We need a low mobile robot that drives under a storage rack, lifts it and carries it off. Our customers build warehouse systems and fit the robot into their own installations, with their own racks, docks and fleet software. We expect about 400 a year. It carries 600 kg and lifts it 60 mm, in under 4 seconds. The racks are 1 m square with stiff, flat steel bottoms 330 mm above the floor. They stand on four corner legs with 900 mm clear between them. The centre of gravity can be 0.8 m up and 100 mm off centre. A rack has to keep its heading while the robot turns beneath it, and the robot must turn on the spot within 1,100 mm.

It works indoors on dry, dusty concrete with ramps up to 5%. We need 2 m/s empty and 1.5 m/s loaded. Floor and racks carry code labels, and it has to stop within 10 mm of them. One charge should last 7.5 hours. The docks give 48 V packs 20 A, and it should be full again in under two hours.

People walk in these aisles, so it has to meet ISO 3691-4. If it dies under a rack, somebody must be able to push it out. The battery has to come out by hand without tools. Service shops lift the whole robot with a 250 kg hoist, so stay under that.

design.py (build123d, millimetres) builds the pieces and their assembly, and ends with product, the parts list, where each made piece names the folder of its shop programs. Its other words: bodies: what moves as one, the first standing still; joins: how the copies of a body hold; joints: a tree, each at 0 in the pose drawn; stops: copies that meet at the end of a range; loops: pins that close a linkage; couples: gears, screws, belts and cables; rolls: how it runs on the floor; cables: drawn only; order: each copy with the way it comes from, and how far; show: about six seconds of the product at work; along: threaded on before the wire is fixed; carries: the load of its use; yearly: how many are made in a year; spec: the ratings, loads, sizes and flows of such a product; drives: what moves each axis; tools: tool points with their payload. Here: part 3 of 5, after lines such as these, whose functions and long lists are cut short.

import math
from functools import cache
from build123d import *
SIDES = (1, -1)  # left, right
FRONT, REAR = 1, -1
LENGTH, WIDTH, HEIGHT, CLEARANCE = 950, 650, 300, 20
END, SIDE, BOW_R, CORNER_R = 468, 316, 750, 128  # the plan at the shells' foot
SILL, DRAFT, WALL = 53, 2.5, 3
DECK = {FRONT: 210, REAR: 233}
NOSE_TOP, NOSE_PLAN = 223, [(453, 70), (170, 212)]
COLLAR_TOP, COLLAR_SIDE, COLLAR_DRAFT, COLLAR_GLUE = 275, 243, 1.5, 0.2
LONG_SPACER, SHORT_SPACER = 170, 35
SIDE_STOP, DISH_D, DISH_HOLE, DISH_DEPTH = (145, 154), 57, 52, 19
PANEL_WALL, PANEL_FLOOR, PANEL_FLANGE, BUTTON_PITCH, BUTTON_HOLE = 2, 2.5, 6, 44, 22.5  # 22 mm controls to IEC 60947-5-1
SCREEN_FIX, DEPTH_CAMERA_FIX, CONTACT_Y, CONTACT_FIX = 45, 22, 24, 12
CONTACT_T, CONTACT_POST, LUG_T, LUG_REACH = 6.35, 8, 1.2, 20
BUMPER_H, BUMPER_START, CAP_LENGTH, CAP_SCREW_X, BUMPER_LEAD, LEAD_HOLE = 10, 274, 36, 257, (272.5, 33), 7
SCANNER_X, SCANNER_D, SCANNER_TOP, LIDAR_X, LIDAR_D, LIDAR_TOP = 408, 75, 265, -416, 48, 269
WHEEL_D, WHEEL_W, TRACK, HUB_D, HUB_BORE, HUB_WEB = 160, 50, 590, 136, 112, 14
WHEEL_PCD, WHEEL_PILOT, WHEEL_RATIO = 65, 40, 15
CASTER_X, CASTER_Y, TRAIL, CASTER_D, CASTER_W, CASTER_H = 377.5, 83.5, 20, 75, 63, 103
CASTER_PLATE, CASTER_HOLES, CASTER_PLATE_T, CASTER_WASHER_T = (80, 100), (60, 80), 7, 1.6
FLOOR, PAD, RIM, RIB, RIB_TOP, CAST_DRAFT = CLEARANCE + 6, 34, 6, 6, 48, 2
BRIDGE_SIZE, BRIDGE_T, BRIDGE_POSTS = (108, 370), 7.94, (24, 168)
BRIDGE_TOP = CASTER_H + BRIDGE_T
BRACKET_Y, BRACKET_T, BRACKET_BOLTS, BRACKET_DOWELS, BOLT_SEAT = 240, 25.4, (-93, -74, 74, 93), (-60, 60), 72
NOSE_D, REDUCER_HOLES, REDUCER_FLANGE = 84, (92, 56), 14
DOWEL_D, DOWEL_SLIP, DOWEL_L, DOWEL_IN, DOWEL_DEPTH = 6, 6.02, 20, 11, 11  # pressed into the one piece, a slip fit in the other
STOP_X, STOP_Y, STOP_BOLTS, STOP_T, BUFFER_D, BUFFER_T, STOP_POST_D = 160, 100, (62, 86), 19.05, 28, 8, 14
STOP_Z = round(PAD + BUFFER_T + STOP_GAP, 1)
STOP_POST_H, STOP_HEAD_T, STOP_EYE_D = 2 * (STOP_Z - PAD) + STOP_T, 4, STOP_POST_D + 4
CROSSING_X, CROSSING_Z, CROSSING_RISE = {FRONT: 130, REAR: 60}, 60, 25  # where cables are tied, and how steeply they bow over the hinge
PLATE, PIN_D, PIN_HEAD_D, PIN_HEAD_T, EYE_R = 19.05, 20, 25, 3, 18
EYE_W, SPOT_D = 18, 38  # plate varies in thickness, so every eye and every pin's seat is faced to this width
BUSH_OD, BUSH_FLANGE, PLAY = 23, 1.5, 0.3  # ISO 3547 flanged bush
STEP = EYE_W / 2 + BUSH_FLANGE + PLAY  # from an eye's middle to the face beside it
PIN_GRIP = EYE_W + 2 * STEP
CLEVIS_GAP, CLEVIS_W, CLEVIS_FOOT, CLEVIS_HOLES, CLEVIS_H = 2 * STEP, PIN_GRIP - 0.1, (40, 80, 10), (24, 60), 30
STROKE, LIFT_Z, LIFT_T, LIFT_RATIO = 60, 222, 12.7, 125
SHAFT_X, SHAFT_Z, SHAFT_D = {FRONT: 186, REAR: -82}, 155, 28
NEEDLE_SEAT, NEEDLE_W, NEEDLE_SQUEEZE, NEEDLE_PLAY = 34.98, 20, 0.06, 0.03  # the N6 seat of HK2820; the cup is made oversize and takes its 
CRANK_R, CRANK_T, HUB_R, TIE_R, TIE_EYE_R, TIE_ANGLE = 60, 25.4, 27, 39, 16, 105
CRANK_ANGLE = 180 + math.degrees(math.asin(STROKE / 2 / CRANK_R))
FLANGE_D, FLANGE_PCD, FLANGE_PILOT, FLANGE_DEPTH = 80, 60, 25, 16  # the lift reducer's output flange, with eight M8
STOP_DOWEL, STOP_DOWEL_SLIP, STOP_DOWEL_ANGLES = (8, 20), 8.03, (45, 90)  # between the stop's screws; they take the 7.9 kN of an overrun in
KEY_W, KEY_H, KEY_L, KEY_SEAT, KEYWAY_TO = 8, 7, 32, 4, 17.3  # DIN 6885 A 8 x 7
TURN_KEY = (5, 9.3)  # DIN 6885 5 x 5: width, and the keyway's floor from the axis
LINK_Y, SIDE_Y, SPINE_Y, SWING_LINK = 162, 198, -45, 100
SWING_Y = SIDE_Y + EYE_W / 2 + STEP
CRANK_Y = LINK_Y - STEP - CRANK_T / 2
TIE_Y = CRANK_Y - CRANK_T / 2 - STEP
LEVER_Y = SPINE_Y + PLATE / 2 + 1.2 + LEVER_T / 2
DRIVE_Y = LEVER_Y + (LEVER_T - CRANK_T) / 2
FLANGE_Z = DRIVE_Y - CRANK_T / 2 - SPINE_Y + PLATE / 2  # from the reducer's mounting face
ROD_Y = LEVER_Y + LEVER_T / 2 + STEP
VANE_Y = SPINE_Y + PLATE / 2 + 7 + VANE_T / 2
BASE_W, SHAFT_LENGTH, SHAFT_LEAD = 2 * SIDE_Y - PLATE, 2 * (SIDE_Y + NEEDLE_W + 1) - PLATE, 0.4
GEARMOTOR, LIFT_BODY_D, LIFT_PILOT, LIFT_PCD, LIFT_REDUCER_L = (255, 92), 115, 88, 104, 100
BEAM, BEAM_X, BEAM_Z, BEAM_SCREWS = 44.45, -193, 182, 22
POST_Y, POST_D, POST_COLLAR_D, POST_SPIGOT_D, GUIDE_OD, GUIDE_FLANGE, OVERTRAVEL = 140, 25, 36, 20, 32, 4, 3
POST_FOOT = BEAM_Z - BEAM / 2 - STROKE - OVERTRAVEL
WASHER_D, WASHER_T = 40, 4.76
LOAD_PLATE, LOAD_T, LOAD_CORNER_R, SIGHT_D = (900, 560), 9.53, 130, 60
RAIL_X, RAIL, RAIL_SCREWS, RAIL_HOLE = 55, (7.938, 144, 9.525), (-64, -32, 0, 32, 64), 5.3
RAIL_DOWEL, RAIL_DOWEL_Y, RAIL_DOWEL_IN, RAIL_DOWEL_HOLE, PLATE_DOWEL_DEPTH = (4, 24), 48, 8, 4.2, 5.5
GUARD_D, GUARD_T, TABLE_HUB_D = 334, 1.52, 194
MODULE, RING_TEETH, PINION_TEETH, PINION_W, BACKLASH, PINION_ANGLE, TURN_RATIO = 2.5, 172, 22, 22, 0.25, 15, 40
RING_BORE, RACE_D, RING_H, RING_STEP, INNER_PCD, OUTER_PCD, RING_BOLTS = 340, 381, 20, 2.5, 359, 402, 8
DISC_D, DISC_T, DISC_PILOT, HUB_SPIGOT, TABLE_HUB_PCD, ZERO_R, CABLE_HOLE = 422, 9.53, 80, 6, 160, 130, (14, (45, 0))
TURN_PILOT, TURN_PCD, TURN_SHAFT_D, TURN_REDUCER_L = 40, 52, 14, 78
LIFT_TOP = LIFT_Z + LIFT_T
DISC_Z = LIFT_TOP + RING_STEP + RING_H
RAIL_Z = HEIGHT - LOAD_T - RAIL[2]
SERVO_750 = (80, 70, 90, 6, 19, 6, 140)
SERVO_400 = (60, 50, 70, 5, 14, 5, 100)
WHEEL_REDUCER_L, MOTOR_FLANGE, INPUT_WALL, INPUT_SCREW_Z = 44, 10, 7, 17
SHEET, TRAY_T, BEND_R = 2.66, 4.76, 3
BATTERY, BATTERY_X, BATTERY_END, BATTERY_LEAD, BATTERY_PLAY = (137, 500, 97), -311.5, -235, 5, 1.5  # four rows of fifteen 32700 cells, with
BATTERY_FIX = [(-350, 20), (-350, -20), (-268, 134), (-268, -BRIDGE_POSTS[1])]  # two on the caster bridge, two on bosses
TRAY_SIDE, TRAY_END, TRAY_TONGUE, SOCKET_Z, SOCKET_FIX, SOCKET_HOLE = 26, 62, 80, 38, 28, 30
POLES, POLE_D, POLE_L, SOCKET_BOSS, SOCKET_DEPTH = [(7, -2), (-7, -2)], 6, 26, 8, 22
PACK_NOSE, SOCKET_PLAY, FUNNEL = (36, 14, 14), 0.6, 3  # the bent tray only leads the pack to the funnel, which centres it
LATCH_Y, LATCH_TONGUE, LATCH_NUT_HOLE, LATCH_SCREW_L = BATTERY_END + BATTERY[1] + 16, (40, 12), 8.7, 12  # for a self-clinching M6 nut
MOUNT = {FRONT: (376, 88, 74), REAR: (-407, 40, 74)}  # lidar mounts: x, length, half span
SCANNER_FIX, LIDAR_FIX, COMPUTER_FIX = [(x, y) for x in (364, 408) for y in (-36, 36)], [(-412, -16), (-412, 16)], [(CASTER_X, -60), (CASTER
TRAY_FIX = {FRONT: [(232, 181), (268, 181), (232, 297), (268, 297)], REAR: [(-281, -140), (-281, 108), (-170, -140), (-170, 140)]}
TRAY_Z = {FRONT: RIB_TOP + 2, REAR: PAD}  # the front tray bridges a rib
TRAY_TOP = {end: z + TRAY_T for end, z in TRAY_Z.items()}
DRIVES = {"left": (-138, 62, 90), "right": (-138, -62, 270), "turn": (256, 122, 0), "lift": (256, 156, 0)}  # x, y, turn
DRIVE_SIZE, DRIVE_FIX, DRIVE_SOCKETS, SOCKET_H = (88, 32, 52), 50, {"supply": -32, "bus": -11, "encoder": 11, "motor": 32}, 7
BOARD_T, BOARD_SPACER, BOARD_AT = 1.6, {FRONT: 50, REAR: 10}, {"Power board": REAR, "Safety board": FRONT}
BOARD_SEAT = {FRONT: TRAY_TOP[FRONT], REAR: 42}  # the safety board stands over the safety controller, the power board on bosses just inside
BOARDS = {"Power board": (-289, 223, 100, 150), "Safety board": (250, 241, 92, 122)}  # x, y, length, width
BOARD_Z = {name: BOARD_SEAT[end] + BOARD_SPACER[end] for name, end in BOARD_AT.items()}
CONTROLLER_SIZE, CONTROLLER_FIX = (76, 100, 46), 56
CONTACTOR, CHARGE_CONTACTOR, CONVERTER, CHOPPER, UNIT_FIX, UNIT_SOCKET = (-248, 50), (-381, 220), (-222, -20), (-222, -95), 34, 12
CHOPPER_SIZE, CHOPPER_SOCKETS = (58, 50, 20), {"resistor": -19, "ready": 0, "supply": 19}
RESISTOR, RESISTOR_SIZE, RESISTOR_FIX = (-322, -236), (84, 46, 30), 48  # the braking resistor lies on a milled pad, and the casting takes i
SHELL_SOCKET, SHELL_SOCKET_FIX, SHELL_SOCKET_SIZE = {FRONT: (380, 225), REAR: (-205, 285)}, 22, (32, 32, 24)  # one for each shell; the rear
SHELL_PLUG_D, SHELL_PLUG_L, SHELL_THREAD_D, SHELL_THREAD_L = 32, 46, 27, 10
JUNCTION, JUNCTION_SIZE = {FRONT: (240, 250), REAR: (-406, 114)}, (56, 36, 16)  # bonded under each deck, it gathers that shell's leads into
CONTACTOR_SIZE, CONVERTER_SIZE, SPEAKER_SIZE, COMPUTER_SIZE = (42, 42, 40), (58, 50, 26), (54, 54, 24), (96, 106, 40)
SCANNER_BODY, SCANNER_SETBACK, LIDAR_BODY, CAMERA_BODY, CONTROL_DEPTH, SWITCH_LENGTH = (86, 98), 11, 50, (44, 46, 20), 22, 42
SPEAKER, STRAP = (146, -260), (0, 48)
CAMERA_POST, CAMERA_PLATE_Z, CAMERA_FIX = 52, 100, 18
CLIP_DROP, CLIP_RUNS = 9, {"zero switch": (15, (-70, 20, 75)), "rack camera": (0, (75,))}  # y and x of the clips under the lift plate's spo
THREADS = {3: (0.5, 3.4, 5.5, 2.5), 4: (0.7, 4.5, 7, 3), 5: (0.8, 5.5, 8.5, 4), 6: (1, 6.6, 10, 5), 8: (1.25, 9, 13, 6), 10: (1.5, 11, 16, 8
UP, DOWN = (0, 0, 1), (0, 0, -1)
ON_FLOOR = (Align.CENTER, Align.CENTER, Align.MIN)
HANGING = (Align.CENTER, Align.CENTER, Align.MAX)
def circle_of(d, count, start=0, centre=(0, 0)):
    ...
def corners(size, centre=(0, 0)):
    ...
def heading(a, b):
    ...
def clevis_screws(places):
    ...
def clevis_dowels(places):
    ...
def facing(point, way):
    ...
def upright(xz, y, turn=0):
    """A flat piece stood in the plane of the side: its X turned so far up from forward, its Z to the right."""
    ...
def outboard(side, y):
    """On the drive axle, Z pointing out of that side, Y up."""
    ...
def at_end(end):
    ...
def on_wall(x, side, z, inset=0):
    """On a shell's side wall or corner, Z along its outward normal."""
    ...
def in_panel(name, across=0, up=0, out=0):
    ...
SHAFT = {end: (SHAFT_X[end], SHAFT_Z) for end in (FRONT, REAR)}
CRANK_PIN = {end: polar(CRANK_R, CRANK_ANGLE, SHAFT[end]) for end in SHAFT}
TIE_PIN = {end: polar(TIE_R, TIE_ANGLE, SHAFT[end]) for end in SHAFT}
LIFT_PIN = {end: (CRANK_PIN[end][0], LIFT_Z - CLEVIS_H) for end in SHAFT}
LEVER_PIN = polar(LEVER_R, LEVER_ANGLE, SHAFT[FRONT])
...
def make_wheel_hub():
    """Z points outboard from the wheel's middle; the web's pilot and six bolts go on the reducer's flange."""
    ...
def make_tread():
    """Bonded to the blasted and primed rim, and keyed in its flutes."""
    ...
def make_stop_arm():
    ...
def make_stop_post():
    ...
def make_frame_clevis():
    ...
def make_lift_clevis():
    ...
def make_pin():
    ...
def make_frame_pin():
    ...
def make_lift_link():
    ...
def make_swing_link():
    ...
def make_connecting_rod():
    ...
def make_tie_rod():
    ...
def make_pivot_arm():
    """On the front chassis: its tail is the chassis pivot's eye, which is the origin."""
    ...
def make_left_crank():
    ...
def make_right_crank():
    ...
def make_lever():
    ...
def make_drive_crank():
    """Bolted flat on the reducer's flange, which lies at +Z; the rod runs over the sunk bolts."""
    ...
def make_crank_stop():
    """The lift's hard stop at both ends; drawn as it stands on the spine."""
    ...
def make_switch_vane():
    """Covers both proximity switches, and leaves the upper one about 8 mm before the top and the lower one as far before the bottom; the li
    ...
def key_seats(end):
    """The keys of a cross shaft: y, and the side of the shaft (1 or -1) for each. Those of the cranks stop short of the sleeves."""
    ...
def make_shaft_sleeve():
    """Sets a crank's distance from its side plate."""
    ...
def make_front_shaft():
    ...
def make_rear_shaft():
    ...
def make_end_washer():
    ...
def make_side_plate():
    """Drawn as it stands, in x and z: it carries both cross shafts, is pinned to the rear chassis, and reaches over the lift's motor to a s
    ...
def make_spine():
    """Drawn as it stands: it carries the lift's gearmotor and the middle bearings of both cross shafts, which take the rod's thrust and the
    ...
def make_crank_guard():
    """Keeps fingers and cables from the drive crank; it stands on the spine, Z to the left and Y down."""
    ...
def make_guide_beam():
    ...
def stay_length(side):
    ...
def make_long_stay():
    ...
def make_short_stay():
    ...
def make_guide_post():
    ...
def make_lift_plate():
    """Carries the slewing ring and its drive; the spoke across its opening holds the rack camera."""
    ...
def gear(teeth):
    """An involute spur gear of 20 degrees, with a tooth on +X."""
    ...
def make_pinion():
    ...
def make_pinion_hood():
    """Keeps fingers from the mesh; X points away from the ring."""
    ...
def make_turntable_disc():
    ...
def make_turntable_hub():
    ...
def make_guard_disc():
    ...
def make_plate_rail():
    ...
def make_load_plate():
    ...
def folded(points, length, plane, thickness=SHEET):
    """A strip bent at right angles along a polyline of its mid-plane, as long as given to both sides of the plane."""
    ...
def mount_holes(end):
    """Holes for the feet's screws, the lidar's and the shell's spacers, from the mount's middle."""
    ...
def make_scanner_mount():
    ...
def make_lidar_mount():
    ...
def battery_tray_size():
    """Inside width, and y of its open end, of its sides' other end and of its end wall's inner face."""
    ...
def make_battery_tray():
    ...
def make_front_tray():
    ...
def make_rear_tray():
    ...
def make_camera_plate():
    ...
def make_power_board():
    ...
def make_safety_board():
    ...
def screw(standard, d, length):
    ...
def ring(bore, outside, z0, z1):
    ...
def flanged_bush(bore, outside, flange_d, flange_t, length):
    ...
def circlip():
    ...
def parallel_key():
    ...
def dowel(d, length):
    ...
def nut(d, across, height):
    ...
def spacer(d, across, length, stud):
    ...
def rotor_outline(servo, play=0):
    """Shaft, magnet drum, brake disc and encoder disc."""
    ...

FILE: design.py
def servo_sockets(servo):
    frame, length = servo[0], servo[-1]
    return {"motor": (frame / 2 + 2, 0, -0.45 * length), "encoder": (0.4 * frame + 2, 0, 11 - length)}


@cache
def servo_case(servo):
    """Flange at z = 0; stator, brake and encoder behind it, with the two sockets on +X."""
    frame, spigot, circle, d, _, _, length = servo
    with BuildPart() as piece:
        extrude(rectangle((0, 0), (frame, frame), 6, 0), amount=-MOTOR_FLANGE)
        for z0, z1 in ((-MOTOR_FLANGE, -0.62 * length), (-0.62 * length - 1.5, 22 - length)):
            with BuildSketch(Plane.XY.offset(z0)):
                Rectangle(frame, frame)
                Rectangle(circle - 2 * d - 1, circle - 2 * d - 1, rotation=45, mode=Mode.INTERSECT)
            extrude(amount=z1 - z0)
        Cylinder(0.4 * frame, length, align=HANGING)
        Cylinder(spigot / 2 - 0.02, 3, align=ON_FLOOR)
        with Locations(*servo_sockets(servo).values()):
            Box(16, 20, 16)
        through(THREADS[d][1], circle_of(circle, 4, 45))
        turned(*rotor_outline(servo, 0.05), mode=Mode.SUBTRACT)
    return piece.part


@cache
def servo_rotor(servo):
    shaft, key = servo[4:6]
    with BuildPart() as piece:
        turned(*rotor_outline(servo))
        with Locations((shaft / 2, 0, 19)):
            Box(key - 1, key, 20)
    return piece.part


def reducer_input(servo, length, reach):
    """The hub on the motor's shaft and the sun shaft; z = 0 is the reducer's mounting face."""
    shaft, key = servo[4:6]
    with BuildPart() as piece:
        bore, hub = shaft / 2 + 0.005, shaft / 2 + INPUT_WALL
        turned((bore, 5 - length), (hub, 5 - length), (hub, 35 - length), (6, 35 - length), (6, reach + 12), (0, reach + 12), (0, 31 - length), (bore, 31 - length))
        recess(5, hub, [facing((-hub, 0, INPUT_SCREW_Z - length), (-1, 0, 0))])
        with Locations((shaft / 2, 0, 18 - length)):
            Box(key - 0.6, key + 0.02, 26, mode=Mode.SUBTRACT)
    return piece.part


def motor_adapter(servo, length, reach, stub_d):
    """The back of a reducer: the motor's seat, room for the input and for the output's carrier, and a way in to the input's set screw."""
    frame, spigot, circle, d, shaft, _, _ = servo
    extrude(rectangle((0, 0), (frame, frame), 6, -length), amount=24)
    turned((0, -length), (spigot / 2, -length), (spigot / 2, 3.5 - length), (shaft / 2 + INPUT_WALL + 0.3, 3.5 - length), (shaft / 2 + INPUT_WALL + 0.3, 35.3 - length), (6.05, 35.3 - length), (6.05, reach - 0.1),
           (stub_d / 2 + 0.05, reach - 0.1), (stub_d / 2 + 0.05, 100), (0, 100), mode=Mode.SUBTRACT)
    recess(6, 120, [facing((-60, 0, INPUT_SCREW_Z - length), (-1, 0, 0))])
    recess(d, 14, [facing((x, y, -length), DOWN) for x, y in circle_of(circle, 4, 45)])


def wheel_flange_z():
    return TRACK / 2 + WHEEL_W / 2 - HUB_WEB - BRACKET_Y


def wheel_reducer():
    with BuildPart() as piece:
        extrude(rectangle((0, 0), (110, 92), 10, 0), amount=-REDUCER_FLANGE)
        with Locations((0, 0, -WHEEL_REDUCER_L)):
            Cylinder(39, WHEEL_REDUCER_L, align=ON_FLOOR)
        Cylinder(NOSE_D / 2 - 0.01, wheel_flange_z() - 12.2, align=ON_FLOOR)
        motor_adapter(SERVO_750, WHEEL_REDUCER_L, 14, 54)
        through(8, corners(REDUCER_HOLES), 1)
    return piece.part


def wheel_output():
    face = wheel_flange_z()
    with BuildPart() as piece:
        turned((0, 26.2), (6.2, 26.2), (6.2, 14), (27, 14), (27, face - 12), (40, face - 12), (40, face), (WHEEL_PILOT / 2, face), (WHEEL_PILOT / 2, face + 2.5), (0, face + 2.5))
        through(8, circle_of(WHEEL_PCD, 6))
    return piece.part


def reducer(servo, body_d, length, pilot, screws, stub_d):
    """pilot: its diameter and height; screws: their size and places."""
    with BuildPart() as piece:
        Cylinder(body_d / 2, length - 20, align=HANGING)
        Cylinder(pilot[0] / 2 - 0.01, pilot[1], align=ON_FLOOR)
        motor_adapter(servo, length, -30, stub_d)
        recess(screws[0], 16, [(x, y, 0) for x, y in screws[1]])
    return piece.part


def lift_output():
    with BuildPart() as piece:
        turned((0, -17.8), (6.2, -17.8), (6.2, -30), (FLANGE_D / 2, -30), (FLANGE_D / 2, FLANGE_Z), (FLANGE_PILOT / 2, FLANGE_Z), (FLANGE_PILOT / 2, FLANGE_Z + 5), (0, FLANGE_Z + 5))
        recess(8, FLANGE_DEPTH, [(x, y, FLANGE_Z) for x, y in FLANGE_FIX])
    return piece.part


def turn_output(stub_d, shoulder, length):
    r, key = TURN_SHAFT_D / 2, TURN_KEY[0]
    with BuildPart() as piece:
        turned((0, -17.8), (6.2, -17.8), (6.2, -30), (stub_d / 2, -30), (stub_d / 2, shoulder), (r, shoulder), (r, shoulder + length), (0, shoulder + length))
        with Locations((r, 0, shoulder + length / 2)):
            Box(key - 1, key - 0.02, length - 3)
        recess(5, 14, [(0, 0, shoulder + length)])
    return piece.part


def slewing_inner():
    with BuildPart() as piece:
        r, ball = RACE_D / 2 - 0.1, (RING_H + RING_STEP) / 2
        turned((RING_BORE / 2, 0), (r, 0), (r, ball - 3), (r + 3, ball), (r, ball + 3), (r, RING_H), (RING_BORE / 2, RING_H))
        counterbored(8, circle_of(INNER_PCD, RING_BOLTS, 22.5), RING_H)
        through(DOWEL_D, RING_DOWELS)
    return piece.part


def slewing_outer():
    teeth = Rot(0, 0, PINION_ANGLE) * gear(RING_TEETH)
    with BuildPart() as piece:
        extrude(Pos(0, 0, RING_STEP) * teeth, amount=RING_H, dir=UP)
        r, ball = RACE_D / 2, (RING_H + RING_STEP) / 2
        turned((0, 0), (r, 0), (r, ball - 3.05), (r + 3.05, ball), (r, ball + 3.05), (r, 30), (0, 30), mode=Mode.SUBTRACT)
        through(8, circle_of(OUTER_PCD, RING_BOLTS, 22.5))
    return piece.part


def caster_plate():
    under = CASTER_H - CASTER_PLATE_T
    with BuildPart() as piece:
        extrude(rectangle((0, 0), CASTER_PLATE, 8, under), amount=CASTER_PLATE_T)
        turned((0, under), (33, under), (33, under - 7), (10, under - 7), (10, under - 12), (14, under - 12), (14, under - 15), (0, under - 15))
        through(THREADS[8][1], corners(CASTER_HOLES))
    return piece.part

def caster_fork():
    under, axle = CASTER_H - CASTER_PLATE_T, (-TRAIL, CASTER_D / 2)
    with BuildPart() as piece:
        turned((0, CASTER_D + 3), (35, CASTER_D + 3), (35, under - 7.05), (10.05, under - 7.05), (10.05, under - 11.95), (14.05, under - 11.95), (14.05, under - 15.05), (0, under - 15.05))
        with BuildSketch(Plane.XZ):
            Polygon((axle[0] - 13, axle[1]), (axle[0] + 12, axle[1] - 5), (30, CASTER_D + 3), (-33, CASTER_D + 3), align=None)
            with Locations(axle):
                Circle(13.5)
                Circle(6.05, mode=Mode.SUBTRACT)
        extrude(amount=3.3, both=True)
    return piece.part


def caster_wheels():
    r, face = CASTER_D / 2, CASTER_W / 2
    half = [(6, 3.4), (r - 2, 3.4), (r, 5.4), (r, face - 2), (r - 2, face), (r - 11, face), (r - 12, face - 1.5), (0, face - 1.5)]
    with BuildPart() as piece:
        turned(*half, *[(x, -z) for x, z in half[::-1]])
    return piece.part


def bumper():
    """A pressure-sensitive edge, made to length, on the chassis' rim."""
    rim = rim_body(-130)
    with BuildPart() as piece:
        extrude(plan(LENGTH / 2, WIDTH / 2 - 0.5, BOW_R + 7, CORNER_R + 7, CLEARANCE, BUMPER_START), amount=BUMPER_H, dir=UP)
        fillet(edges_at(piece.part, CLEARANCE, BUMPER_START) + edges_at(piece.part, CLEARANCE + BUMPER_H, BUMPER_START), 4.5)
        add(rim, mode=Mode.SUBTRACT)
    return piece.part


def scanner():
    """Origin under its mirror's axis, on the mount."""
    deck, top, r = NOSE_TOP - MOUNT_TOP[FRONT], SCANNER_TOP - MOUNT_TOP[FRONT], SCANNER_D / 2
    with BuildPart() as piece:
        extrude(rectangle((-SCANNER_SETBACK, 0), SCANNER_BODY, 10, 0), amount=deck - WALL - 1)
        turned((0, 0), (30, 0), (30, deck - 5), (r, deck - 5), (r, deck - 0.5), (21, deck - 0.5), (21, deck + 9), (r - 2.5, top - 15), (r - 2.5, top - 9), (r, top - 9), (r, top - 6), (r - 3, top - 2.5), (0, top - 2.5))
        with Locations((-6, 0, top - 2.5)):
            Cone(29, 26.5, 2.5, align=ON_FLOOR)
        extrude(rectangle((-22, 0), (24, 18), 3, deck - 1), amount=top - deck - 8)
        recess(5, 10, [facing((x - SCANNER_X, y, 0), DOWN) for x, y in SCANNER_FIX])
    return piece.part


def lidar():
    deck, top = DECK[REAR] - MOUNT_TOP[REAR], LIDAR_TOP - MOUNT_TOP[REAR]
    with BuildPart() as piece:
        extrude(rectangle((0, 0), (LIDAR_BODY, LIDAR_BODY), 6, 0), amount=deck - WALL - 1)
        turned((0, 1), (LIDAR_D / 2, 1), (LIDAR_D / 2, deck), (19, top - 1), (18, top), (0, top))
        recess(5, 10, [facing((x - LIDAR_X, y, 0), DOWN) for x, y in LIDAR_FIX])
    return piece.part


def control(*head):
    """A panel device for a 22 mm hole, with a short body and a lead."""
    with BuildPart() as piece:
        turned((0, -CONTROL_DEPTH), (10, -CONTROL_DEPTH), (10, -12), (11, -12), (11, 0), *head)
    return piece.part


def stop_button():
    return control((14, 0), (14, 3), (10, 4), (10, 7), (15, 8), (15, 14), (13.5, 17.5), (10, 19.5), (0, 20.3))


def key_switch():
    body = control((12.5, 0), (12.5, 2), (11, 3.5), (0, 3.5))
    with BuildPart() as piece:
        add(body)
        with Locations((0, 0, 3.5)):
            Box(2, 8, 6, mode=Mode.SUBTRACT)
    return piece.part


def block(size, r, holes=(), d=0, depth=0):
    """A unit that is screwed on from behind, or bonded."""
    with BuildPart() as piece:
        extrude(rectangle((0, 0), size[:2], r, 0), amount=size[2])
        if holes:
            recess(d, depth, [facing((x, y, 0), DOWN) for x, y in holes])
    return piece.part


def code_camera():
    body = block(CAMERA_BODY, 4, [(0, side * CAMERA_FIX) for side in SIDES], 4, 8)
    with BuildPart() as piece:
        add(body)
        turned((0, 20), (21, 20), (21, 28), (13, 28), (13, 25), (8, 25), (8, 34), (0, 34))
    return piece.part


def flanged_unit(size, fix, sockets, round_body=False):
    """A unit on a foot with two screw holes along X; sockets lie along X on its top."""
    with BuildPart() as piece:
        extrude(rectangle((0, 0), (2 * fix + 11, 20 if round_body else size[1]), 3, 0), amount=3)
        if round_body:
            Cylinder(size[0] / 2, size[2], align=ON_FLOOR)
        else:
            extrude(rectangle((0, 0), size[:2], 2, 0), amount=size[2])
        for x in sockets:
            with Locations((x, 0, size[2])):
                Box(14, 10, SOCKET_H, align=ON_FLOOR)
        through(THREADS[4][1], [(-fix, 0), (fix, 0)])
    return piece.part


def shell_socket():
    top = SHELL_SOCKET_SIZE[2]
    body = flanged_unit(SHELL_SOCKET_SIZE, SHELL_SOCKET_FIX, (), True)
    with BuildPart() as piece:
        add(body)
        turned((0, top), (SHELL_THREAD_D / 2, top), (SHELL_THREAD_D / 2, top + SHELL_THREAD_L), (0, top + SHELL_THREAD_L))
    return piece.part


def shell_plug():
    """Coupling nut, body and cable gland."""
    r, bore, depth = SHELL_PLUG_D / 2, SHELL_THREAD_D / 2, SHELL_THREAD_L + 1
    with BuildPart() as piece:
        turned((0, depth), (bore, depth), (bore, 0), (r, 0), (r, 18), (13, 19), (13, SHELL_PLUG_L - 12), (10.5, SHELL_PLUG_L - 11), (10.5, SHELL_PLUG_L), (0, SHELL_PLUG_L))
    return piece.part


def safety_controller():
    """Its terminals face -X."""
    with BuildPart() as piece:
        extrude(rectangle((0, 0), (14, 2 * CONTROLLER_FIX + 11), 3, 0), amount=3)
        extrude(rectangle((0, 0), CONTROLLER_SIZE[:2], 2, 0), amount=CONTROLLER_SIZE[2])
        with Locations((-CONTROLLER_SIZE[0] / 2, 0, CONTROLLER_SIZE[2] / 2)):
            Box(2 * SOCKET_H, 80, 24)
        through(THREADS[4][1], circle_of(2 * CONTROLLER_FIX, 2, 90))
    return piece.part


def computer():
    with BuildPart() as piece:
        extrude(rectangle((0, 0), (COMPUTER_SIZE[0], 2 * COMPUTER_FIX[1][1] + 11), 3, 0), amount=3)
        extrude(rectangle((0, 0), COMPUTER_SIZE[:2], 3, 0), amount=COMPUTER_SIZE[2])
        with at([(0, y) for y in range(-48, 49, 8)], COMPUTER_SIZE[2]):
            Box(90, 2.5, 10, align=ON_FLOOR)
        through(THREADS[4][1], [(0, y) for _, y in COMPUTER_FIX])
    return piece.part


def battery():
    """Origin under the middle of its plug end; it slides on two runners, and has a handle, the main fuse's cover and a slotted lug for the latch screw."""
    (width, length, height), (nose_w, nose_h, nose_l) = BATTERY, PACK_NOSE
    half = [(width / 2 - BATTERY_LEAD, 0), (width / 2, 2 * BATTERY_LEAD), (width / 2, length)]
    with BuildPart() as piece:
        with Locations((0, length / 2, 4)):
            Box(width, length, height - 4, align=ON_FLOOR)
        fillet(piece.edges().filter_by(Axis.Y).group_by(Axis.Z)[-1], 5)
        with Locations(*[(side * (width / 2 - 10), length / 2, 0) for side in SIDES]):
            Box(8, length, 4, align=ON_FLOOR)
        with BuildSketch():
            Polygon(*half, *[(-x, y) for x, y in half[::-1]], align=None)
        extrude(amount=height, mode=Mode.INTERSECT)
        with Locations((0, length + 10, 0)):
            Box(30, 32, 4.5, align=ON_FLOOR)
        with BuildSketch():
            with Locations((0, LATCH_Y - BATTERY_END)):
                SlotCenterToCenter(2 * BATTERY_PLAY, THREADS[6][1])
        extrude(amount=4.5, mode=Mode.SUBTRACT)
        with BuildSketch(Plane.XY.offset(66)):
            with Locations((0, length)):
                RectangleRounded(84, 52, 10)
                RectangleRounded(68, 36, 4, mode=Mode.SUBTRACT)
        extrude(amount=10)
        with Locations((0, length, 50)):
            Box(60, 8, 20)
        with Locations((0, -nose_l / 2, SOCKET_Z - SHEET)):
            Box(nose_w, nose_l, nose_h)
        with Locations(*[facing((x, -nose_l, SOCKET_Z - SHEET - y), (0, -1, 0)) for x, y in POLES]):
            Cylinder(POLE_D / 2, nose_l - 3, align=HANGING, mode=Mode.SUBTRACT)
            Cone(POLE_D / 2, POLE_D / 2 + 1, 1, align=HANGING, mode=Mode.SUBTRACT)
    return piece.part


def battery_socket():
    """Its funnel centres the pack's nose before the pins touch."""
    face, pocket = SOCKET_DEPTH - 0.5, [(z, PACK_NOSE[0] + 2 * gap, PACK_NOSE[1] + 2 * gap) for z, gap in ((-PACK_NOSE[2], SOCKET_PLAY), (-FUNNEL, SOCKET_PLAY), (0, SOCKET_PLAY + FUNNEL))]
    with BuildPart() as piece:
        extrude(rectangle((0, 0), (2 * SOCKET_FIX + 12, 26), 3, 0), amount=face)
        for z, width, height in pocket:
            with BuildSketch(Plane.XY.offset(face + z)):
                Rectangle(width, height)
        loft(ruled=True, mode=Mode.SUBTRACT)
        Cylinder(SOCKET_HOLE / 2 - 1, SOCKET_BOSS, align=HANGING)
        through(POLE_D, POLES)
        recess(4, 10, [facing((side * SOCKET_FIX, 0, 0), DOWN) for side in SIDES])
    return piece.part


def latch_screw():
    with BuildPart() as piece:
        turned((0, -LATCH_SCREW_L), (3, -LATCH_SCREW_L), (3, 0), (6, 0), (6, 10), (12, 10), (12, 15), (0, 15))
    return piece.part


def clinch_nut():
    with BuildPart() as piece:
        turned((3, -0.9), (LATCH_NUT_HOLE / 2, -0.9), (LATCH_NUT_HOLE / 2, 0), (5.5, 0), (5.5, 4), (3, 4))
    return piece.part


def lock_nut():
    body = nut(5, 8, 4.7)
    with BuildPart() as piece:
        add(body)
        turned((2.5, 4.7), (3.75, 4.7), (3.2, 6.2), (2.5, 6.2))
    return piece.part


def cable_lug():
    with BuildPart() as piece:
        extrude(arm((0, 0), 5, (0, -9), 3), amount=LUG_T)
        with Locations((0, 6 - LUG_REACH, LUG_T / 2)):
            Cylinder(3.4, 12, rotation=(90, 0, 0))
        through(5.3, [(0, 0)])
    return piece.part


def tie_post():
    """Its tie is drawn open to the thickest cable"""
    height = CROSSING_Z - FLOOR
    body, loop = spacer(4, 7, height - 12, 6), Pos(0, 0, height) * Rot(0, 90 - CROSSING_RISE, 0)
    with BuildPart() as piece:
        add(body)
        Cylinder(2.2, height - 3, align=ON_FLOOR)
        with Locations(loop):
            Cylinder(5.5, 3.6)
            Cylinder(4.3, 20, mode=Mode.SUBTRACT)
    return piece.part


def cable_clip():
    with BuildPart() as piece:
        extrude(rectangle((0, 0), (14, 14), 2, 0), amount=1.5)
        Box(5, 4, CLIP_DROP, align=ON_FLOOR)
        with Locations((0, 0, CLIP_DROP)):
            Cylinder(3.4, 5, rotation=(0, 90, 0))
            Cylinder(2.1, 5, rotation=(0, 90, 0), mode=Mode.SUBTRACT)
    return piece.part


def proximity_switch():
    """Its face is at z = 0, looking up."""
    with BuildPart() as piece:
        turned((0, -SWITCH_LENGTH), (5, -SWITCH_LENGTH), (6, 2 - SWITCH_LENGTH), (6, 0), (0, 0))
    return piece.part


def discharge_strap():
    with BuildPart() as piece:
        folded([(6, 1), (-16, 1), (-16, 0.5 - PAD)], 14, Plane.YZ, 2)
        through(THREADS[4][1], [(0, 0)])
    return piece.part


# ---------------------------------------------------------------- where the copies stand

def above(points, z):
    return [Pos(x, y, z) for x, y in points]


def below(points, z):
    return [Pos(x, y, z) * Rot(180, 0, 0) for x, y in points]


def across(xz, y, way):
    return facing((xz[0], y, xz[1]), (0, way, 0))


def on_shaft(end, y, turn=0):
    return upright(SHAFT[end], y, CRANK_ANGLE - 180 + turn)


def motor_screws(place, servo):
    return [place * p for p in below(circle_of(servo[2], 4, 45), -MOTOR_FLANGE)]


WHEELS = [outboard(side, TRACK / 2) for side in SIDES]
WHEEL_REDUCERS = [outboard(side, BRACKET_Y) for side in SIDES]
WHEEL_INPUTS = [place * Rot(0, 0, 90 - 90 * side) for place, side in zip(WHEEL_REDUCERS, SIDES)]
LIFT_REDUCER = upright(GEARMOTOR, SPINE_Y - PLATE / 2, 90) * Rot(180, 0, 0)
LIFT_OUTPUT = upright(GEARMOTOR, SPINE_Y - PLATE / 2, THROW_ANGLE) * Rot(180, 0, 0)
DRIVE_CRANK = upright(GEARMOTOR, DRIVE_Y, THROW_ANGLE)
TURN_REDUCER, PINION_TURN = Pos(*PINION, LIFT_Z), Rot(0, 0, PINION_ANGLE + 180 / PINION_TEETH)
PINION_Z = LIFT_TOP + RING_STEP + RING_H / 2
MOTORS_750 = [place * Pos(0, 0, -WHEEL_REDUCER_L) for place in WHEEL_INPUTS] + [LIFT_REDUCER * Pos(0, 0, -LIFT_REDUCER_L)]
TURN_MOTOR = TURN_REDUCER * Pos(0, 0, -TURN_REDUCER_L)
DRIVE_PLACES = {name: Pos(x, y, TRAY_TOP[FRONT if x > 0 else REAR]) * Rot(0, 0, turn) for name, (x, y, turn) in DRIVES.items()}
CONTACTORS = [Pos(*CONTACTOR, TRAY_TOP[REAR]), Pos(*CHARGE_CONTACTOR, PAD) * Rot(0, 0, 90)]
CHOPPER_PLACE, RESISTOR_PLACE = Pos(*CHOPPER, TRAY_TOP[REAR]), Pos(*RESISTOR, PAD) * Rot(0, 0, 90)
SHELL_SOCKETS = {end: Pos(*point, PAD) * Rot(0, 0, ALONG_WALL[end]) for end, point in SHELL_SOCKET.items()}
SHELL_PLUGS = {end: place * Pos(0, 0, SHELL_SOCKET_SIZE[2]) for end, place in SHELL_SOCKETS.items()}
JUNCTIONS = {end: Pos(*point, DECK[end] - WALL) * Rot(0, 0, 90 - ALONG_WALL[end]) * Rot(180, 0, 0) for end, point in JUNCTION.items()}
CONVERTER_PLACE, SPEAKER_PLACE, CONTROLLER_PLACE = Pos(*CONVERTER, TRAY_TOP[REAR]), Pos(*SPEAKER, PAD) * Rot(0, 0, 90), Pos(*BOARDS["Safety board"][:2], TRAY_TOP[FRONT])
INPUTS = [(place, SERVO_750) for place in MOTORS_750] + [(TURN_MOTOR, SERVO_400)]
BRIDGES = [at_end(end) * Pos(CASTER_X, 0, CASTER_H) for end in (FRONT, REAR)]
POSTS = [(BEAM_X, side * POST_Y) for side in SIDES]
STOPS = [(STOP_X, side * STOP_Y) for side in SIDES]
CAPS = cap_places(FRONT) + cap_places(REAR)
DISHES = [on_wall(SIDE_STOP[0], side, SIDE_STOP[1]) for side in SIDES]
STOP_BUTTONS = [in_panel("Stop panel", out=1), *[place * Pos(0, 0, -DISH_DEPTH) for place in DISHES], in_panel("Rear stop panel", out=1)]
PUSH_BUTTONS = [in_panel("Stop panel", -BUTTON_PITCH), in_panel("Button panel"), in_panel("Button panel", BUTTON_PITCH)]
ANTENNAS = [in_panel("Stop panel", BUTTON_PITCH), in_panel("Button panel", -BUTTON_PITCH)]
BRAKE_RELEASE, SERVICE_SOCKET = in_panel("Rear stop panel", -BUTTON_PITCH), in_panel("Rear stop panel", BUTTON_PITCH)
PANEL_NUTS = [place * Pos(0, 0, -t) * Rot(180, 0, 0) for place, t in zip(STOP_BUTTONS + PUSH_BUTTONS + ANTENNAS + [BRAKE_RELEASE, SERVICE_SOCKET], [PANEL_FLOOR + 1, 2, 2, PANEL_FLOOR + 1] + [PANEL_FLOOR] * 7)]
SWITCHES = [across(xz, SPINE_Y + PLATE / 2 + 5.5, 1) for xz in LIFT_SWITCHES] + [Pos(-ZERO_R, 0, DISC_Z - 7.5)]
SWITCH_NUTS = [across(xz, SPINE_Y + way * PLATE / 2, way) for way in (-1, 1) for xz in LIFT_SWITCHES] + below([(-ZERO_R, 0)], LIFT_Z) + above([(-ZERO_R, 0)], LIFT_TOP)
END_WASHERS = [across(SHAFT[end], side * SHAFT_LENGTH / 2, side) for end in (FRONT, REAR) for side in SIDES] + above(POSTS, LIFT_TOP) + below(POSTS, POST_FOOT)
STAY_WASHERS = [across(STAYS[side], SPINE_Y - side * PLATE / 2, -side) for side in SIDES] + [across(STAYS[side], side * (SIDE_Y + PLATE / 2), side) for side in SIDES]
KEYS = [on_shaft(end, y, 90 - 90 * way) for end in (FRONT, REAR) for y, way in key_seats(end)]
NEEDLES = [across(SHAFT[end], side * BASE_W / 2, side) for side in SIDES for end in SHAFT] + [across(SHAFT[end], SPINE_Y + PLATE / 2, -1) for end in SHAFT]  # flush with the face that a sleeve, the lever or the vane runs beside
SLEEVES = [across(SHAFT[end], side * (CRANK_Y + CRANK_T / 2), side) for end in (FRONT, REAR) for side in SIDES]
HUBS = [on_shaft(end, side * CRANK_Y) for end in (FRONT, REAR) for side in SIDES] + [on_shaft(FRONT, LEVER_Y), on_shaft(REAR, VANE_Y, 180)]
DOWELS = {  # by the piece that they are pressed into
    "Slewing ring inner-1": below(RING_DOWELS, LIFT_TOP + DOWEL_IN), "Lift plate-1": below(clevis_dowels(LIFT_CLEVISES), LIFT_Z + DOWEL_IN),
    "Rear chassis-1": above(CHASSIS_DOWELS[REAR], PAD - DOWEL_IN), "Front chassis-1": above(CHASSIS_DOWELS[FRONT], PAD - DOWEL_IN),
    "Guide beam-1": [across(BEAM_DOWEL, side * (BASE_W / 2 - DOWEL_IN), side) for side in SIDES], "Spine-1": [facing((BEAM_X + BEAM / 2 + DOWEL_IN, SPINE_Y, BEAM_Z), (-1, 0, 0))],
}
CONTACTS = [in_panel("Charge panel", side * CONTACT_Y) for side in SIDES]
LUGS = [place * Pos(0, 0, -CONTACT_POST) * Rot(180, 0, 0) for place in CONTACTS]
CASTER_FIX = [p for c in CASTERS for p in corners(CASTER_HOLES, c)]
CLIPS = [(x, y) for y, xs in CLIP_RUNS.values() for x in xs]
SOCKET = Pos(BATTERY_X, battery_tray_size()[3], BRIDGE_TOP + SOCKET_Z) * Rot(-90, 0, 0)


def pin_joint(xz, eye_y, way, holder, eye):
    """A pin slips through a clevis or is pressed into one plate, with its head toward way and a circlip behind; the eye runs on it in two flanged bushes."""
    kind, head = ("Frame pin", CLEVIS_W / 2) if "clevis" in holder else ("Pin", STEP + EYE_W)
    return {"kind": kind, "way": way, "holder": holder, "eye": eye, "pin": across(xz, eye_y + way * head, way), "bushes": [across(xz, eye_y + s * EYE_W / 2, s) for s in SIDES]}


NUMBERED = list(enumerate(SIDES, 1))
CORNERS = [(k + 2 * (end == REAR), end, side, f"{'Left' if side > 0 else 'Right'} crank-{1 + (end == REAR)}") for end in (FRONT, REAR) for k, side in NUMBERED]
PINS = [
    *[pin_joint(PIVOT, side * SIDE_Y, -side, f"Frame clevis-{k}", f"Pivot arm-{k}") for k, side in NUMBERED],
    *[pin_joint(BASE_PIN, side * SIDE_Y, side, f"Frame clevis-{k + 2}", f"Side plate-{k}") for k, side in NUMBERED],
    *[pin_joint(SWING_FOOT, side * SWING_Y, side, f"Frame clevis-{k + 4}", f"Swing link-{k}") for k, side in NUMBERED],
    *[pin_joint(SWING_HEAD, side * SWING_Y, -side, f"Side plate-{k}", f"Swing link-{k}") for k, side in NUMBERED],
    *[pin_joint(CRANK_PIN[end], side * LINK_Y, -side, crank, f"Lift link-{k}") for k, end, side, crank in CORNERS],
    *[pin_joint(LIFT_PIN[end], side * LINK_Y, side, f"Lift clevis-{k}", f"Lift link-{k}") for k, end, side, _ in CORNERS],
    *[pin_joint(TIE_PIN[end], side * TIE_Y, side, crank, f"Tie rod-{1 + (side < 0)}") for _, end, side, crank in CORNERS],
    pin_joint(LEVER_PIN, ROD_Y, -1, "Lever-1", "Connecting rod-1"),
    pin_joint(THROW_PIN, ROD_Y, -1, "Drive crank-1", "Connecting rod-1"),
]

PIN_NAMES = [f"{joint['kind']}-{sum(other['kind'] == joint['kind'] for other in PINS[:k])}" for k, joint in enumerate(PINS, 1)]

SCREWS = {  # standard, d, length, places; all go in with medium-strength thread locker, but for those that touch plastics
    "Wheel bolt": ("ISO4762", 8, 16, [w * p for w in WHEELS for p in above(circle_of(WHEEL_PCD, 6), WHEEL_W / 2 - 8.3)]),
    "Reducer screw": ("ISO4762", 8, 30, [r * p for r in WHEEL_REDUCERS for p in above(corners(REDUCER_HOLES), BRACKET_T - 8.3)]),
    "Motor screw": ("ISO4762", 6, 20, [p for m in MOTORS_750 for p in motor_screws(m, SERVO_750)]),
    "Turn motor screw": ("ISO4762", 5, 20, motor_screws(TURN_MOTOR, SERVO_400)),
    "Input screw": ("ISO4026", 5, 6, [place * facing((-servo[4] / 2 - 6, 0, INPUT_SCREW_Z), (-1, 0, 0)) for place, servo in INPUTS]),
    "Bracket bolt": ("ISO4762", 10, 50, above(BRACKET_FIX, BOLT_SEAT)),
    "Arm bolt": ("ISO4762", 10, 50, above(ARM_FIX, BOLT_SEAT)),
    "Clevis screw": ("ISO4762", 8, 20, above(clevis_screws(FRAME_CLEVISES[REAR] + FRAME_CLEVISES[FRONT]), PAD + CLEVIS_FOOT[2])),
    "Bridge screw": ("ISO10642", 8, 20, [b * p for b in BRIDGES for p in above(BRIDGE_FIX, BRIDGE_T - 0.1)]),
    "Caster screw": ("ISO4762", 8, 16, below(CASTER_FIX, CASTER_H - CASTER_PLATE_T - CASTER_WASHER_T)),
    "Stop arm screw": ("ISO4762", 8, 30, above(STOP_FIX, STOP_Z + STOP_T)),
    "Stop post screw": ("ISO4762", 8, 65, above(STOPS, PAD + STOP_POST_H + STOP_HEAD_T)),
    "Side plate screw": ("ISO4762", 8, 35, [across(xz, side * (SIDE_Y + PLATE / 2), side) for side in SIDES for xz in SIDE_PLATE_HOLES]),
    "Stay screw": ("ISO4762", 8, 25, [w * Pos(0, 0, WASHER_T) for w in STAY_WASHERS]),
    "Spine screw": ("ISO4762", 8, 60, [facing((BEAM_X - BEAM / 2, SPINE_Y, z), (-1, 0, 0)) for z in BEAM_HOLES]),
    "Lift reducer screw": ("ISO4762", 6, 25, [across(xz, SPINE_Y + PLATE / 2 - 6.3, 1) for xz in LIFT_FIX[len(CRANK_STOP_FIX):]]),
    "Crank stop screw": ("ISO4762", 6, 50, [across(xz, SPINE_Y + 1.5 * PLATE, 1) for xz in CRANK_STOP_FIX]),
    "Crank bolt": ("ISO4762", 8, 30, [DRIVE_CRANK * p for p in below(FLANGE_FIX, 8.3 - CRANK_T / 2)]),
    "Crank guard screw": ("ISO4762", 4, 10, [across(xz, SPINE_Y + PLATE / 2 + 4, 1) for xz in CRANK_GUARD_FIX]),
    "Washer screw": ("ISO4762", 8, 20, [w * Pos(0, 0, WASHER_T) for w in END_WASHERS]),
    "Set screw": ("ISO4026", 6, 8, [hub * facing((SHAFT_D / 2 + KEY_H - KEY_SEAT + 8, 0, 0), (1, 0, 0)) for hub in HUBS]),
    "Lift clevis screw": ("ISO10642", 8, 25, above(clevis_screws(LIFT_CLEVISES), LIFT_TOP - 0.1)),
    "Turn reducer screw": ("ISO10642", 5, 25, above(circle_of(TURN_PCD, 4, 45, PINION), LIFT_TOP - 0.1)),
    "Ring bolt": ("ISO4762", 8, 25, above(circle_of(INNER_PCD, RING_BOLTS, 22.5), LIFT_TOP + RING_H - 8.3)),
    "Disc screw": ("ISO10642", 8, 25, above(circle_of(OUTER_PCD, RING_BOLTS, 22.5), DISC_Z + DISC_T - 0.1)),
    "Hub screw": ("ISO4762", 8, 20, below(circle_of(TABLE_HUB_PCD, 6), DISC_Z)),
    "Plate screw": ("ISO10642", 5, 30, above(RAIL_FIX, HEIGHT - 0.1)),
    "Zero target": ("ISO4762", 6, 8, below([(-ZERO_R, 0)], DISC_Z)),
    "Pinion screw": ("ISO4762", 5, 12, above([PINION], PINION_Z + RING_H / 2 + 3)),
    "Hood screw": ("ISO4762", 3, 12, above(HOOD_FIX, LIFT_TOP + 4)),
    "Tray screw": ("ISO4762", 5, 12, [p for end in (FRONT, REAR) for p in above(TRAY_FIX[end], TRAY_TOP[end])] + above(circle_of(2 * CAMERA_POST, 2), CAMERA_PLATE_Z + TRAY_T)),
    "Drive screw": ("ISO4762", 4, 8, above(DRIVE_HOLES[:4] + UNIT_HOLES, TRAY_TOP[REAR] + 3) + above(DRIVE_HOLES[4:] + CONTROLLER_HOLES, TRAY_TOP[FRONT] + 3)),
    "Unit screw": ("ISO4762", 4, 8, above(COMPUTER_FIX, BRIDGE_TOP + 3) + above(SPEAKER_FIX, PAD + 3) + above([STRAP], PAD + 2)
                   + above(CHARGE_CONTACTOR_FIX + RESISTOR_HOLES + SHELL_SOCKET_HOLES[REAR] + SHELL_SOCKET_HOLES[FRONT], PAD + 3)),
    "Board screw": ("ISO4762", 3, 6, [p for name, holes in BOARD_HOLES.items() for p in above(holes, BOARD_Z[name] + BOARD_T)]),
    "Mount screw": ("ISO4762", 5, 10, [Pos(MOUNT[end][0], 0) * p for end in (FRONT, REAR) for p in above(mount_holes(end)[0], BRIDGE_TOP + SHEET)]),
    "Lidar screw": ("ISO4762", 5, 10, below(SCANNER_FIX, MOUNT_TOP[FRONT] - SHEET) + below(LIDAR_FIX, MOUNT_TOP[REAR] - SHEET)),
    "Battery tray screw": ("ISO7380", 5, 10, above(BATTERY_FIX, BRIDGE_TOP + SHEET)),
    "Socket screw": ("ISO4762", 4, 10, [SOCKET * p for p in below(circle_of(2 * SOCKET_FIX, 2), -SHEET)]),
    "Floor camera screw": ("ISO4762", 4, 10, above(circle_of(2 * CAMERA_FIX, 2, 90), CAMERA_PLATE_Z + TRAY_T)),
    "Rack camera screw": ("ISO4762", 4, 20, below(circle_of(2 * CAMERA_FIX, 2, 90), LIFT_Z)),
    "Shell screw": ("ISO7380", 5, 10, [Pos(*p) for end in (FRONT, REAR) for p in SHELL_FIX[end]]),
    "Cap screw": ("ISO4762", 3, 10, [cap * Pos(0, 0, 4) for cap in CAPS]),
    "Panel screw": ("ISO4762", 3, 8, [in_panel(name) * p for name, fix in (("Camera bezel", DEPTH_CAMERA_FIX), ("Screen panel", SCREEN_FIX)) for p in below(circle_of(2 * fix, 2), -PANEL_FLOOR)]),
    "Contact screw": ("ISO4762", 4, 8, [place * p for place in CONTACTS for p in below(circle_of(2 * CONTACT_FIX, 2), -PANEL_FLOOR)]),
    "Lug screw": ("ISO7380", 5, 6, [place * Pos(0, 0, LUG_T) for place in LUGS]),
}


def copies(piece, places):
    return [place * piece for place in places]


def screws(name):
    return copies(screw(*SCREWS[name][:3]), SCREWS[name][3])


if __name__ == "__main__":
    assembly = Compound(children=[
        Location() * make_rear_chassis(),  # Rear chassis-1

        Location() * make_front_chassis(),  # Front chassis-1
        *copies(make_caster_bridge(), BRIDGES),  # Caster bridge
        *copies(caster_plate(), above(CASTERS, 0)),  # Caster plate
        *copies(caster_fork(), above(CASTERS, 0)),  # Caster fork
        *copies(caster_wheels(), [upright((x - TRAIL, CASTER_D / 2), y) for x, y in CASTERS]),  # Caster wheels
        *copies(ring(8.4, 16, 0, CASTER_WASHER_T), below(CASTER_FIX, CASTER_H - CASTER_PLATE_T)),  # Caster washer
        *copies(make_drive_bracket(), [outboard(side, BRACKET_Y + BRACKET_T / 2) for side in SIDES]),  # Drive bracket
        *copies(wheel_reducer(), WHEEL_REDUCERS),  # Wheel reducer
        *copies(wheel_output(), WHEEL_REDUCERS),  # Wheel reducer output
        *copies(reducer_input(SERVO_750, WHEEL_REDUCER_L, 14), WHEEL_INPUTS),  # Wheel reducer input
        *copies(servo_case(SERVO_750), MOTORS_750),  # Servo motor
        *copies(servo_rotor(SERVO_750), MOTORS_750),  # Servo rotor
        *copies(make_wheel_hub(), WHEELS),  # Wheel hub
        *copies(make_tread(), WHEELS),  # Tread
        *copies(make_frame_clevis(), above(FRAME_CLEVISES[REAR] + FRAME_CLEVISES[FRONT], PAD)),  # Frame clevis
        *copies(make_pivot_arm(), [upright(PIVOT, side * SIDE_Y) for side in SIDES]),  # Pivot arm
        *copies(make_stop_arm(), [Pos(0, y, STOP_Z) for _, y in STOPS]),  # Stop arm
        *copies(make_stop_post(), above(STOPS, PAD)),  # Stop post
        *copies(ring(STOP_POST_D - 0.2, BUFFER_D, 0, BUFFER_T), above(STOPS, PAD) + above(STOPS, PAD + STOP_POST_H - BUFFER_T)),  # Buffer
        *copies(make_swing_link(), [upright(SWING_FOOT, side * SWING_Y, 90) for side in SIDES]),  # Swing link
        *copies(make_side_plate(), [upright((0, 0), side * SIDE_Y) for side in SIDES]),  # Side plate
        upright((0, 0), SPINE_Y) * make_spine(),  # Spine-1
        Pos(BEAM_X, 0, BEAM_Z) * make_guide_beam(),  # Guide beam-1
        upright(STAYS[1], (BASE_W - stay_length(1)) / 2) * make_long_stay(),  # Long stay-1
        upright(STAYS[-1], (stay_length(-1) - BASE_W) / 2) * make_short_stay(),  # Short stay-1
        *copies(ring(SHAFT_D + NEEDLE_PLAY + NEEDLE_SQUEEZE, NEEDLE_SEAT + NEEDLE_SQUEEZE, 0, NEEDLE_W), NEEDLES),  # Needle bearing
        *copies(flanged_bush(POST_D + 0.05, GUIDE_OD + 0.06, 40, GUIDE_FLANGE, BEAM - 1), above(POSTS, BEAM_Z + BEAM / 2)),  # Guide bush
        on_shaft(FRONT, 0) * make_front_shaft(),  # Front shaft-1
        on_shaft(REAR, 0) * make_rear_shaft(),  # Rear shaft-1
        *copies(parallel_key(), KEYS),  # Key
        *copies(make_left_crank(), [on_shaft(end, CRANK_Y) for end in SHAFT]),  # Left crank
        *copies(make_right_crank(), [on_shaft(end, -CRANK_Y) for end in SHAFT]),  # Right crank
        on_shaft(FRONT, LEVER_Y) * make_lever(),  # Lever-1
        on_shaft(REAR, VANE_Y, 180) * make_switch_vane(),  # Switch vane-1
        *copies(make_end_washer(), END_WASHERS + STAY_WASHERS),  # End washer
        *copies(make_shaft_sleeve(), SLEEVES),  # Shaft sleeve
        *copies(make_tie_rod(), [upright(TIE_PIN[REAR], side * TIE_Y) for side in SIDES]),  # Tie rod
        *copies(make_lift_link(), [upright(CRANK_PIN[end], side * LINK_Y, 90) for _, end, side, _ in CORNERS]),  # Lift link
        LIFT_REDUCER * reducer(SERVO_750, LIFT_BODY_D, LIFT_REDUCER_L, (LIFT_PILOT, PLATE), (6, LIFT_THREADS), FLANGE_D),  # Lift reducer-1
        LIFT_REDUCER * reducer_input(SERVO_750, LIFT_REDUCER_L, -30),  # Lift reducer input-1
        LIFT_OUTPUT * lift_output(),  # Lift reducer output-1
        DRIVE_CRANK * make_drive_crank(),  # Drive crank-1
        upright(GEARMOTOR, SPINE_Y + 1.5 * PLATE) * make_crank_stop(),  # Crank stop-1
        *copies(dowel(*STOP_DOWEL), [across(xz, SPINE_Y + (PLATE - STOP_DOWEL[1]) / 2, 1) for xz in STOP_DOWEL_FIX]),  # Stop dowel
        upright(THROW_PIN, ROD_Y, heading(THROW_PIN, LEVER_PIN)) * make_connecting_rod(),  # Connecting rod-1
        upright(GEARMOTOR, SPINE_Y + PLATE / 2) * Rot(180, 0, 0) * make_crank_guard(),  # Crank guard-1
        *copies(make_frame_pin(), [p["pin"] for p in PINS if p["kind"] == "Frame pin"]),  # Frame pin
        *copies(make_pin(), [p["pin"] for p in PINS if p["kind"] == "Pin"]),  # Pin
        *copies(circlip(), [p["pin"] * Pos(0, 0, -PIN_GRIP - 0.02) for p in PINS]),  # Circlip
        *copies(flanged_bush(PIN_D + 0.09, BUSH_OD + 0.05, 30, BUSH_FLANGE, 10 - BUSH_FLANGE), [b for p in PINS for b in p["bushes"]]),  # Bush
        *copies(make_lift_clevis(), below(LIFT_CLEVISES, LIFT_Z)),  # Lift clevis
        Pos(0, 0, LIFT_Z) * make_lift_plate(),  # Lift plate-1
        *copies(make_guide_post(), above(POSTS, LIFT_Z)),  # Guide post
        *copies(proximity_switch(), SWITCHES),  # Proximity switch
        *copies(nut(12, 17, 4), SWITCH_NUTS),  # Switch nut
        TURN_REDUCER * reducer(SERVO_400, 60, TURN_REDUCER_L, (TURN_PILOT, 4), (5, circle_of(TURN_PCD, 4, 45)), 20),  # Turn reducer-1
        TURN_REDUCER * reducer_input(SERVO_400, TURN_REDUCER_L, -30),  # Turn reducer input-1
        TURN_REDUCER * PINION_TURN * turn_output(20, PINION_Z - RING_H / 2 - 1 - LIFT_Z, RING_H + 1.5),  # Turn reducer output-1
        TURN_MOTOR * servo_case(SERVO_400),  # Turn motor-1
        TURN_MOTOR * servo_rotor(SERVO_400),  # Turn rotor-1
        Pos(*PINION, PINION_Z) * PINION_TURN * make_pinion(),  # Pinion-1
        Pos(*PINION, PINION_Z + RING_H / 2 + 1) * ring(5.3, 24, 0, 2),  # Pinion washer-1
        Pos(*PINION, LIFT_TOP) * Rot(0, 0, PINION_ANGLE) * make_pinion_hood(),  # Pinion hood-1
        Pos(0, 0, LIFT_TOP) * slewing_inner(),  # Slewing ring inner-1
        Pos(0, 0, LIFT_TOP) * slewing_outer(),  # Slewing ring gear-1
        *copies(dowel(DOWEL_D, DOWEL_L), [place for places in DOWELS.values() for place in places]),  # Dowel
        Pos(0, 0, DISC_Z) * make_turntable_disc(),  # Turntable disc-1
        Pos(0, 0, DISC_Z + DISC_T) * make_turntable_hub(),  # Turntable hub-1
        Pos(0, 0, RAIL_Z - GUARD_T) * make_guard_disc(),  # Guard disc-1
        *copies(make_plate_rail(), above(circle_of(2 * RAIL_X, 2), RAIL_Z)),  # Plate rail
        *copies(dowel(*RAIL_DOWEL), above(RAIL_DOWELS, RAIL_Z - GUARD_T - RAIL_DOWEL_IN)),  # Rail dowel
        Pos(0, 0, HEIGHT - LOAD_T) * make_load_plate(),  # Load plate-1
        Pos(0, 0, TRAY_Z[FRONT]) * make_front_tray(),  # Front tray-1
        Pos(0, 0, TRAY_Z[REAR]) * make_rear_tray(),  # Rear tray-1
        *copies(flanged_unit(DRIVE_SIZE, DRIVE_FIX, DRIVE_SOCKETS.values()), DRIVE_PLACES.values()),  # Servo drive
        *copies(flanged_unit(CONTACTOR_SIZE, UNIT_FIX, (-UNIT_SOCKET, UNIT_SOCKET), True), CONTACTORS),  # Contactor
        CONVERTER_PLACE * flanged_unit(CONVERTER_SIZE, UNIT_FIX, (-UNIT_SOCKET, UNIT_SOCKET)),  # Converter-1
        CHOPPER_PLACE * flanged_unit(CHOPPER_SIZE, UNIT_FIX, CHOPPER_SOCKETS.values()),  # Brake chopper-1
        RESISTOR_PLACE * flanged_unit(RESISTOR_SIZE, RESISTOR_FIX, (0,)),  # Braking resistor-1
        *copies(shell_socket(), SHELL_SOCKETS.values()),  # Shell socket
        *copies(shell_plug(), SHELL_PLUGS.values()),  # Shell plug
        *copies(block(JUNCTION_SIZE, 4), JUNCTIONS.values()),  # Junction box
        CONTROLLER_PLACE * safety_controller(),  # Safety controller-1
        Pos(*BOARDS["Power board"][:2], BOARD_Z["Power board"]) * make_power_board(),  # Power board-1
        Pos(*BOARDS["Safety board"][:2], BOARD_Z["Safety board"]) * make_safety_board(),  # Safety board-1
        *copies(spacer(3, 5.5, BOARD_SPACER[REAR], 6), above(BOARD_HOLES["Power board"], BOARD_SEAT[REAR])),  # Board spacer
        *copies(spacer(3, 5.5, BOARD_SPACER[FRONT], 6), above(BOARD_HOLES["Safety board"], BOARD_SEAT[FRONT])),  # Tall spacer
        Pos(CASTER_X, 0, BRIDGE_TOP) * computer(),  # Computer-1
        SPEAKER_PLACE * flanged_unit(SPEAKER_SIZE, UNIT_FIX, (0,), True),  # Speaker-1
        Pos(*STRAP, PAD) * discharge_strap(),  # Discharge strap-1
        Pos(0, 0, CAMERA_PLATE_Z) * make_camera_plate(),  # Camera plate-1
        *copies(code_camera(), below([(0, 0)], CAMERA_PLATE_Z) + above([(0, 0)], LIFT_TOP)),  # Code camera
        Pos(MOUNT[FRONT][0], 0, BRIDGE_TOP) * make_scanner_mount(),  # Scanner mount-1
        Pos(MOUNT[REAR][0], 0, BRIDGE_TOP) * make_lidar_mount(),  # Lidar mount-1
        Pos(SCANNER_X, 0, MOUNT_TOP[FRONT]) * scanner(),  # Safety scanner-1
        Pos(LIDAR_X, 0, MOUNT_TOP[REAR]) * lidar(),  # Rear lidar-1
        Pos(BATTERY_X, 0, BRIDGE_TOP) * make_battery_tray(),  # Battery tray-1
        SOCKET * battery_socket(),  # Battery socket-1
        *copies(dowel(POLE_D, POLE_L), [SOCKET * p for p in above(POLES, -SOCKET_BOSS)]),  # Socket pin
        Pos(BATTERY_X, BATTERY_END, BRIDGE_TOP + SHEET) * battery(),  # Battery-1
        Pos(BATTERY_X, LATCH_Y, BRIDGE_TOP + SHEET + 4.5) * latch_screw(),  # Latch screw-1
        Pos(BATTERY_X, LATCH_Y, BRIDGE_TOP) * Rot(180, 0, 0) * clinch_nut(),  # Latch nut-1
        *copies(tie_post(), [Pos(x, y, FLOOR) * at_end(-end) for end in (FRONT, REAR) for x, y in TIE_POSTS[end]]),  # Tie post
        *copies(cable_clip(), below(CLIPS, LIFT_Z)),  # Cable clip
        Pos(*CABLE_HOLE[1], LIFT_TOP) * flanged_bush(8, CABLE_HOLE[0] + 0.3, 19, 1.5, LIFT_T),  # Plate grommet-1
        *copies(flanged_bush(2.8, LEAD_HOLE + 0.3, 8.6, 1, RIM), [lead_place(end) * Pos(0, 0, -RIM - 0.4) * Rot(180, 0, 0) for end in (FRONT, REAR)]),  # Rim grommet
        *copies(bumper(), [at_end(FRONT), at_end(REAR)]),  # Bumper
        *copies(make_bumper_cap(), CAPS),  # Bumper cap
        *copies(spacer(5, 10, LONG_SPACER, 8), [Pos(x, y, SPACER_BOSS[end]) for end in SHELL_FIX for x, y, _ in SHELL_FIX[end][:2]]),  # Long spacer
        *copies(spacer(5, 10, SHORT_SPACER, 10), [Pos(x, y, MOUNT_TOP[end]) for end in SHELL_FIX for x, y, _ in SHELL_FIX[end][2:]]),  # Short spacer
        *copies(lock_nut(), [p for end in SHELL_FIX for p in below([fix[:2] for fix in SHELL_FIX[end][2:]], MOUNT_TOP[end] - SHEET)]),  # Spacer nut
        Location() * make_front_shell(),  # Front shell-1
        Location() * make_rear_shell(),  # Rear shell-1
        Location() * make_front_collar(),  # Front collar-1
        Location() * make_rear_collar(),  # Rear collar-1
        *copies(make_collar_lap(), [lap_place(side) for side in SIDES]),  # Collar lap
        Location() * make_left_seam_lap(),  # Left seam lap-1
        Location() * make_right_seam_lap(),  # Right seam lap-1
        Pos(0, 0, COLLAR_TOP - WALL) * make_collar_lid(),  # Collar lid-1
        pane_place() * make_status_pane(),  # Status pane-1
        *copies(make_left_arch(), [at_end(FRONT), at_end(REAR)]),  # Left arch
        *copies(make_right_arch(), [at_end(FRONT), at_end(REAR)]),  # Right arch
        Location() * make_stop_panel(),  # Stop panel-1
        Location() * make_button_panel(),  # Button panel-1
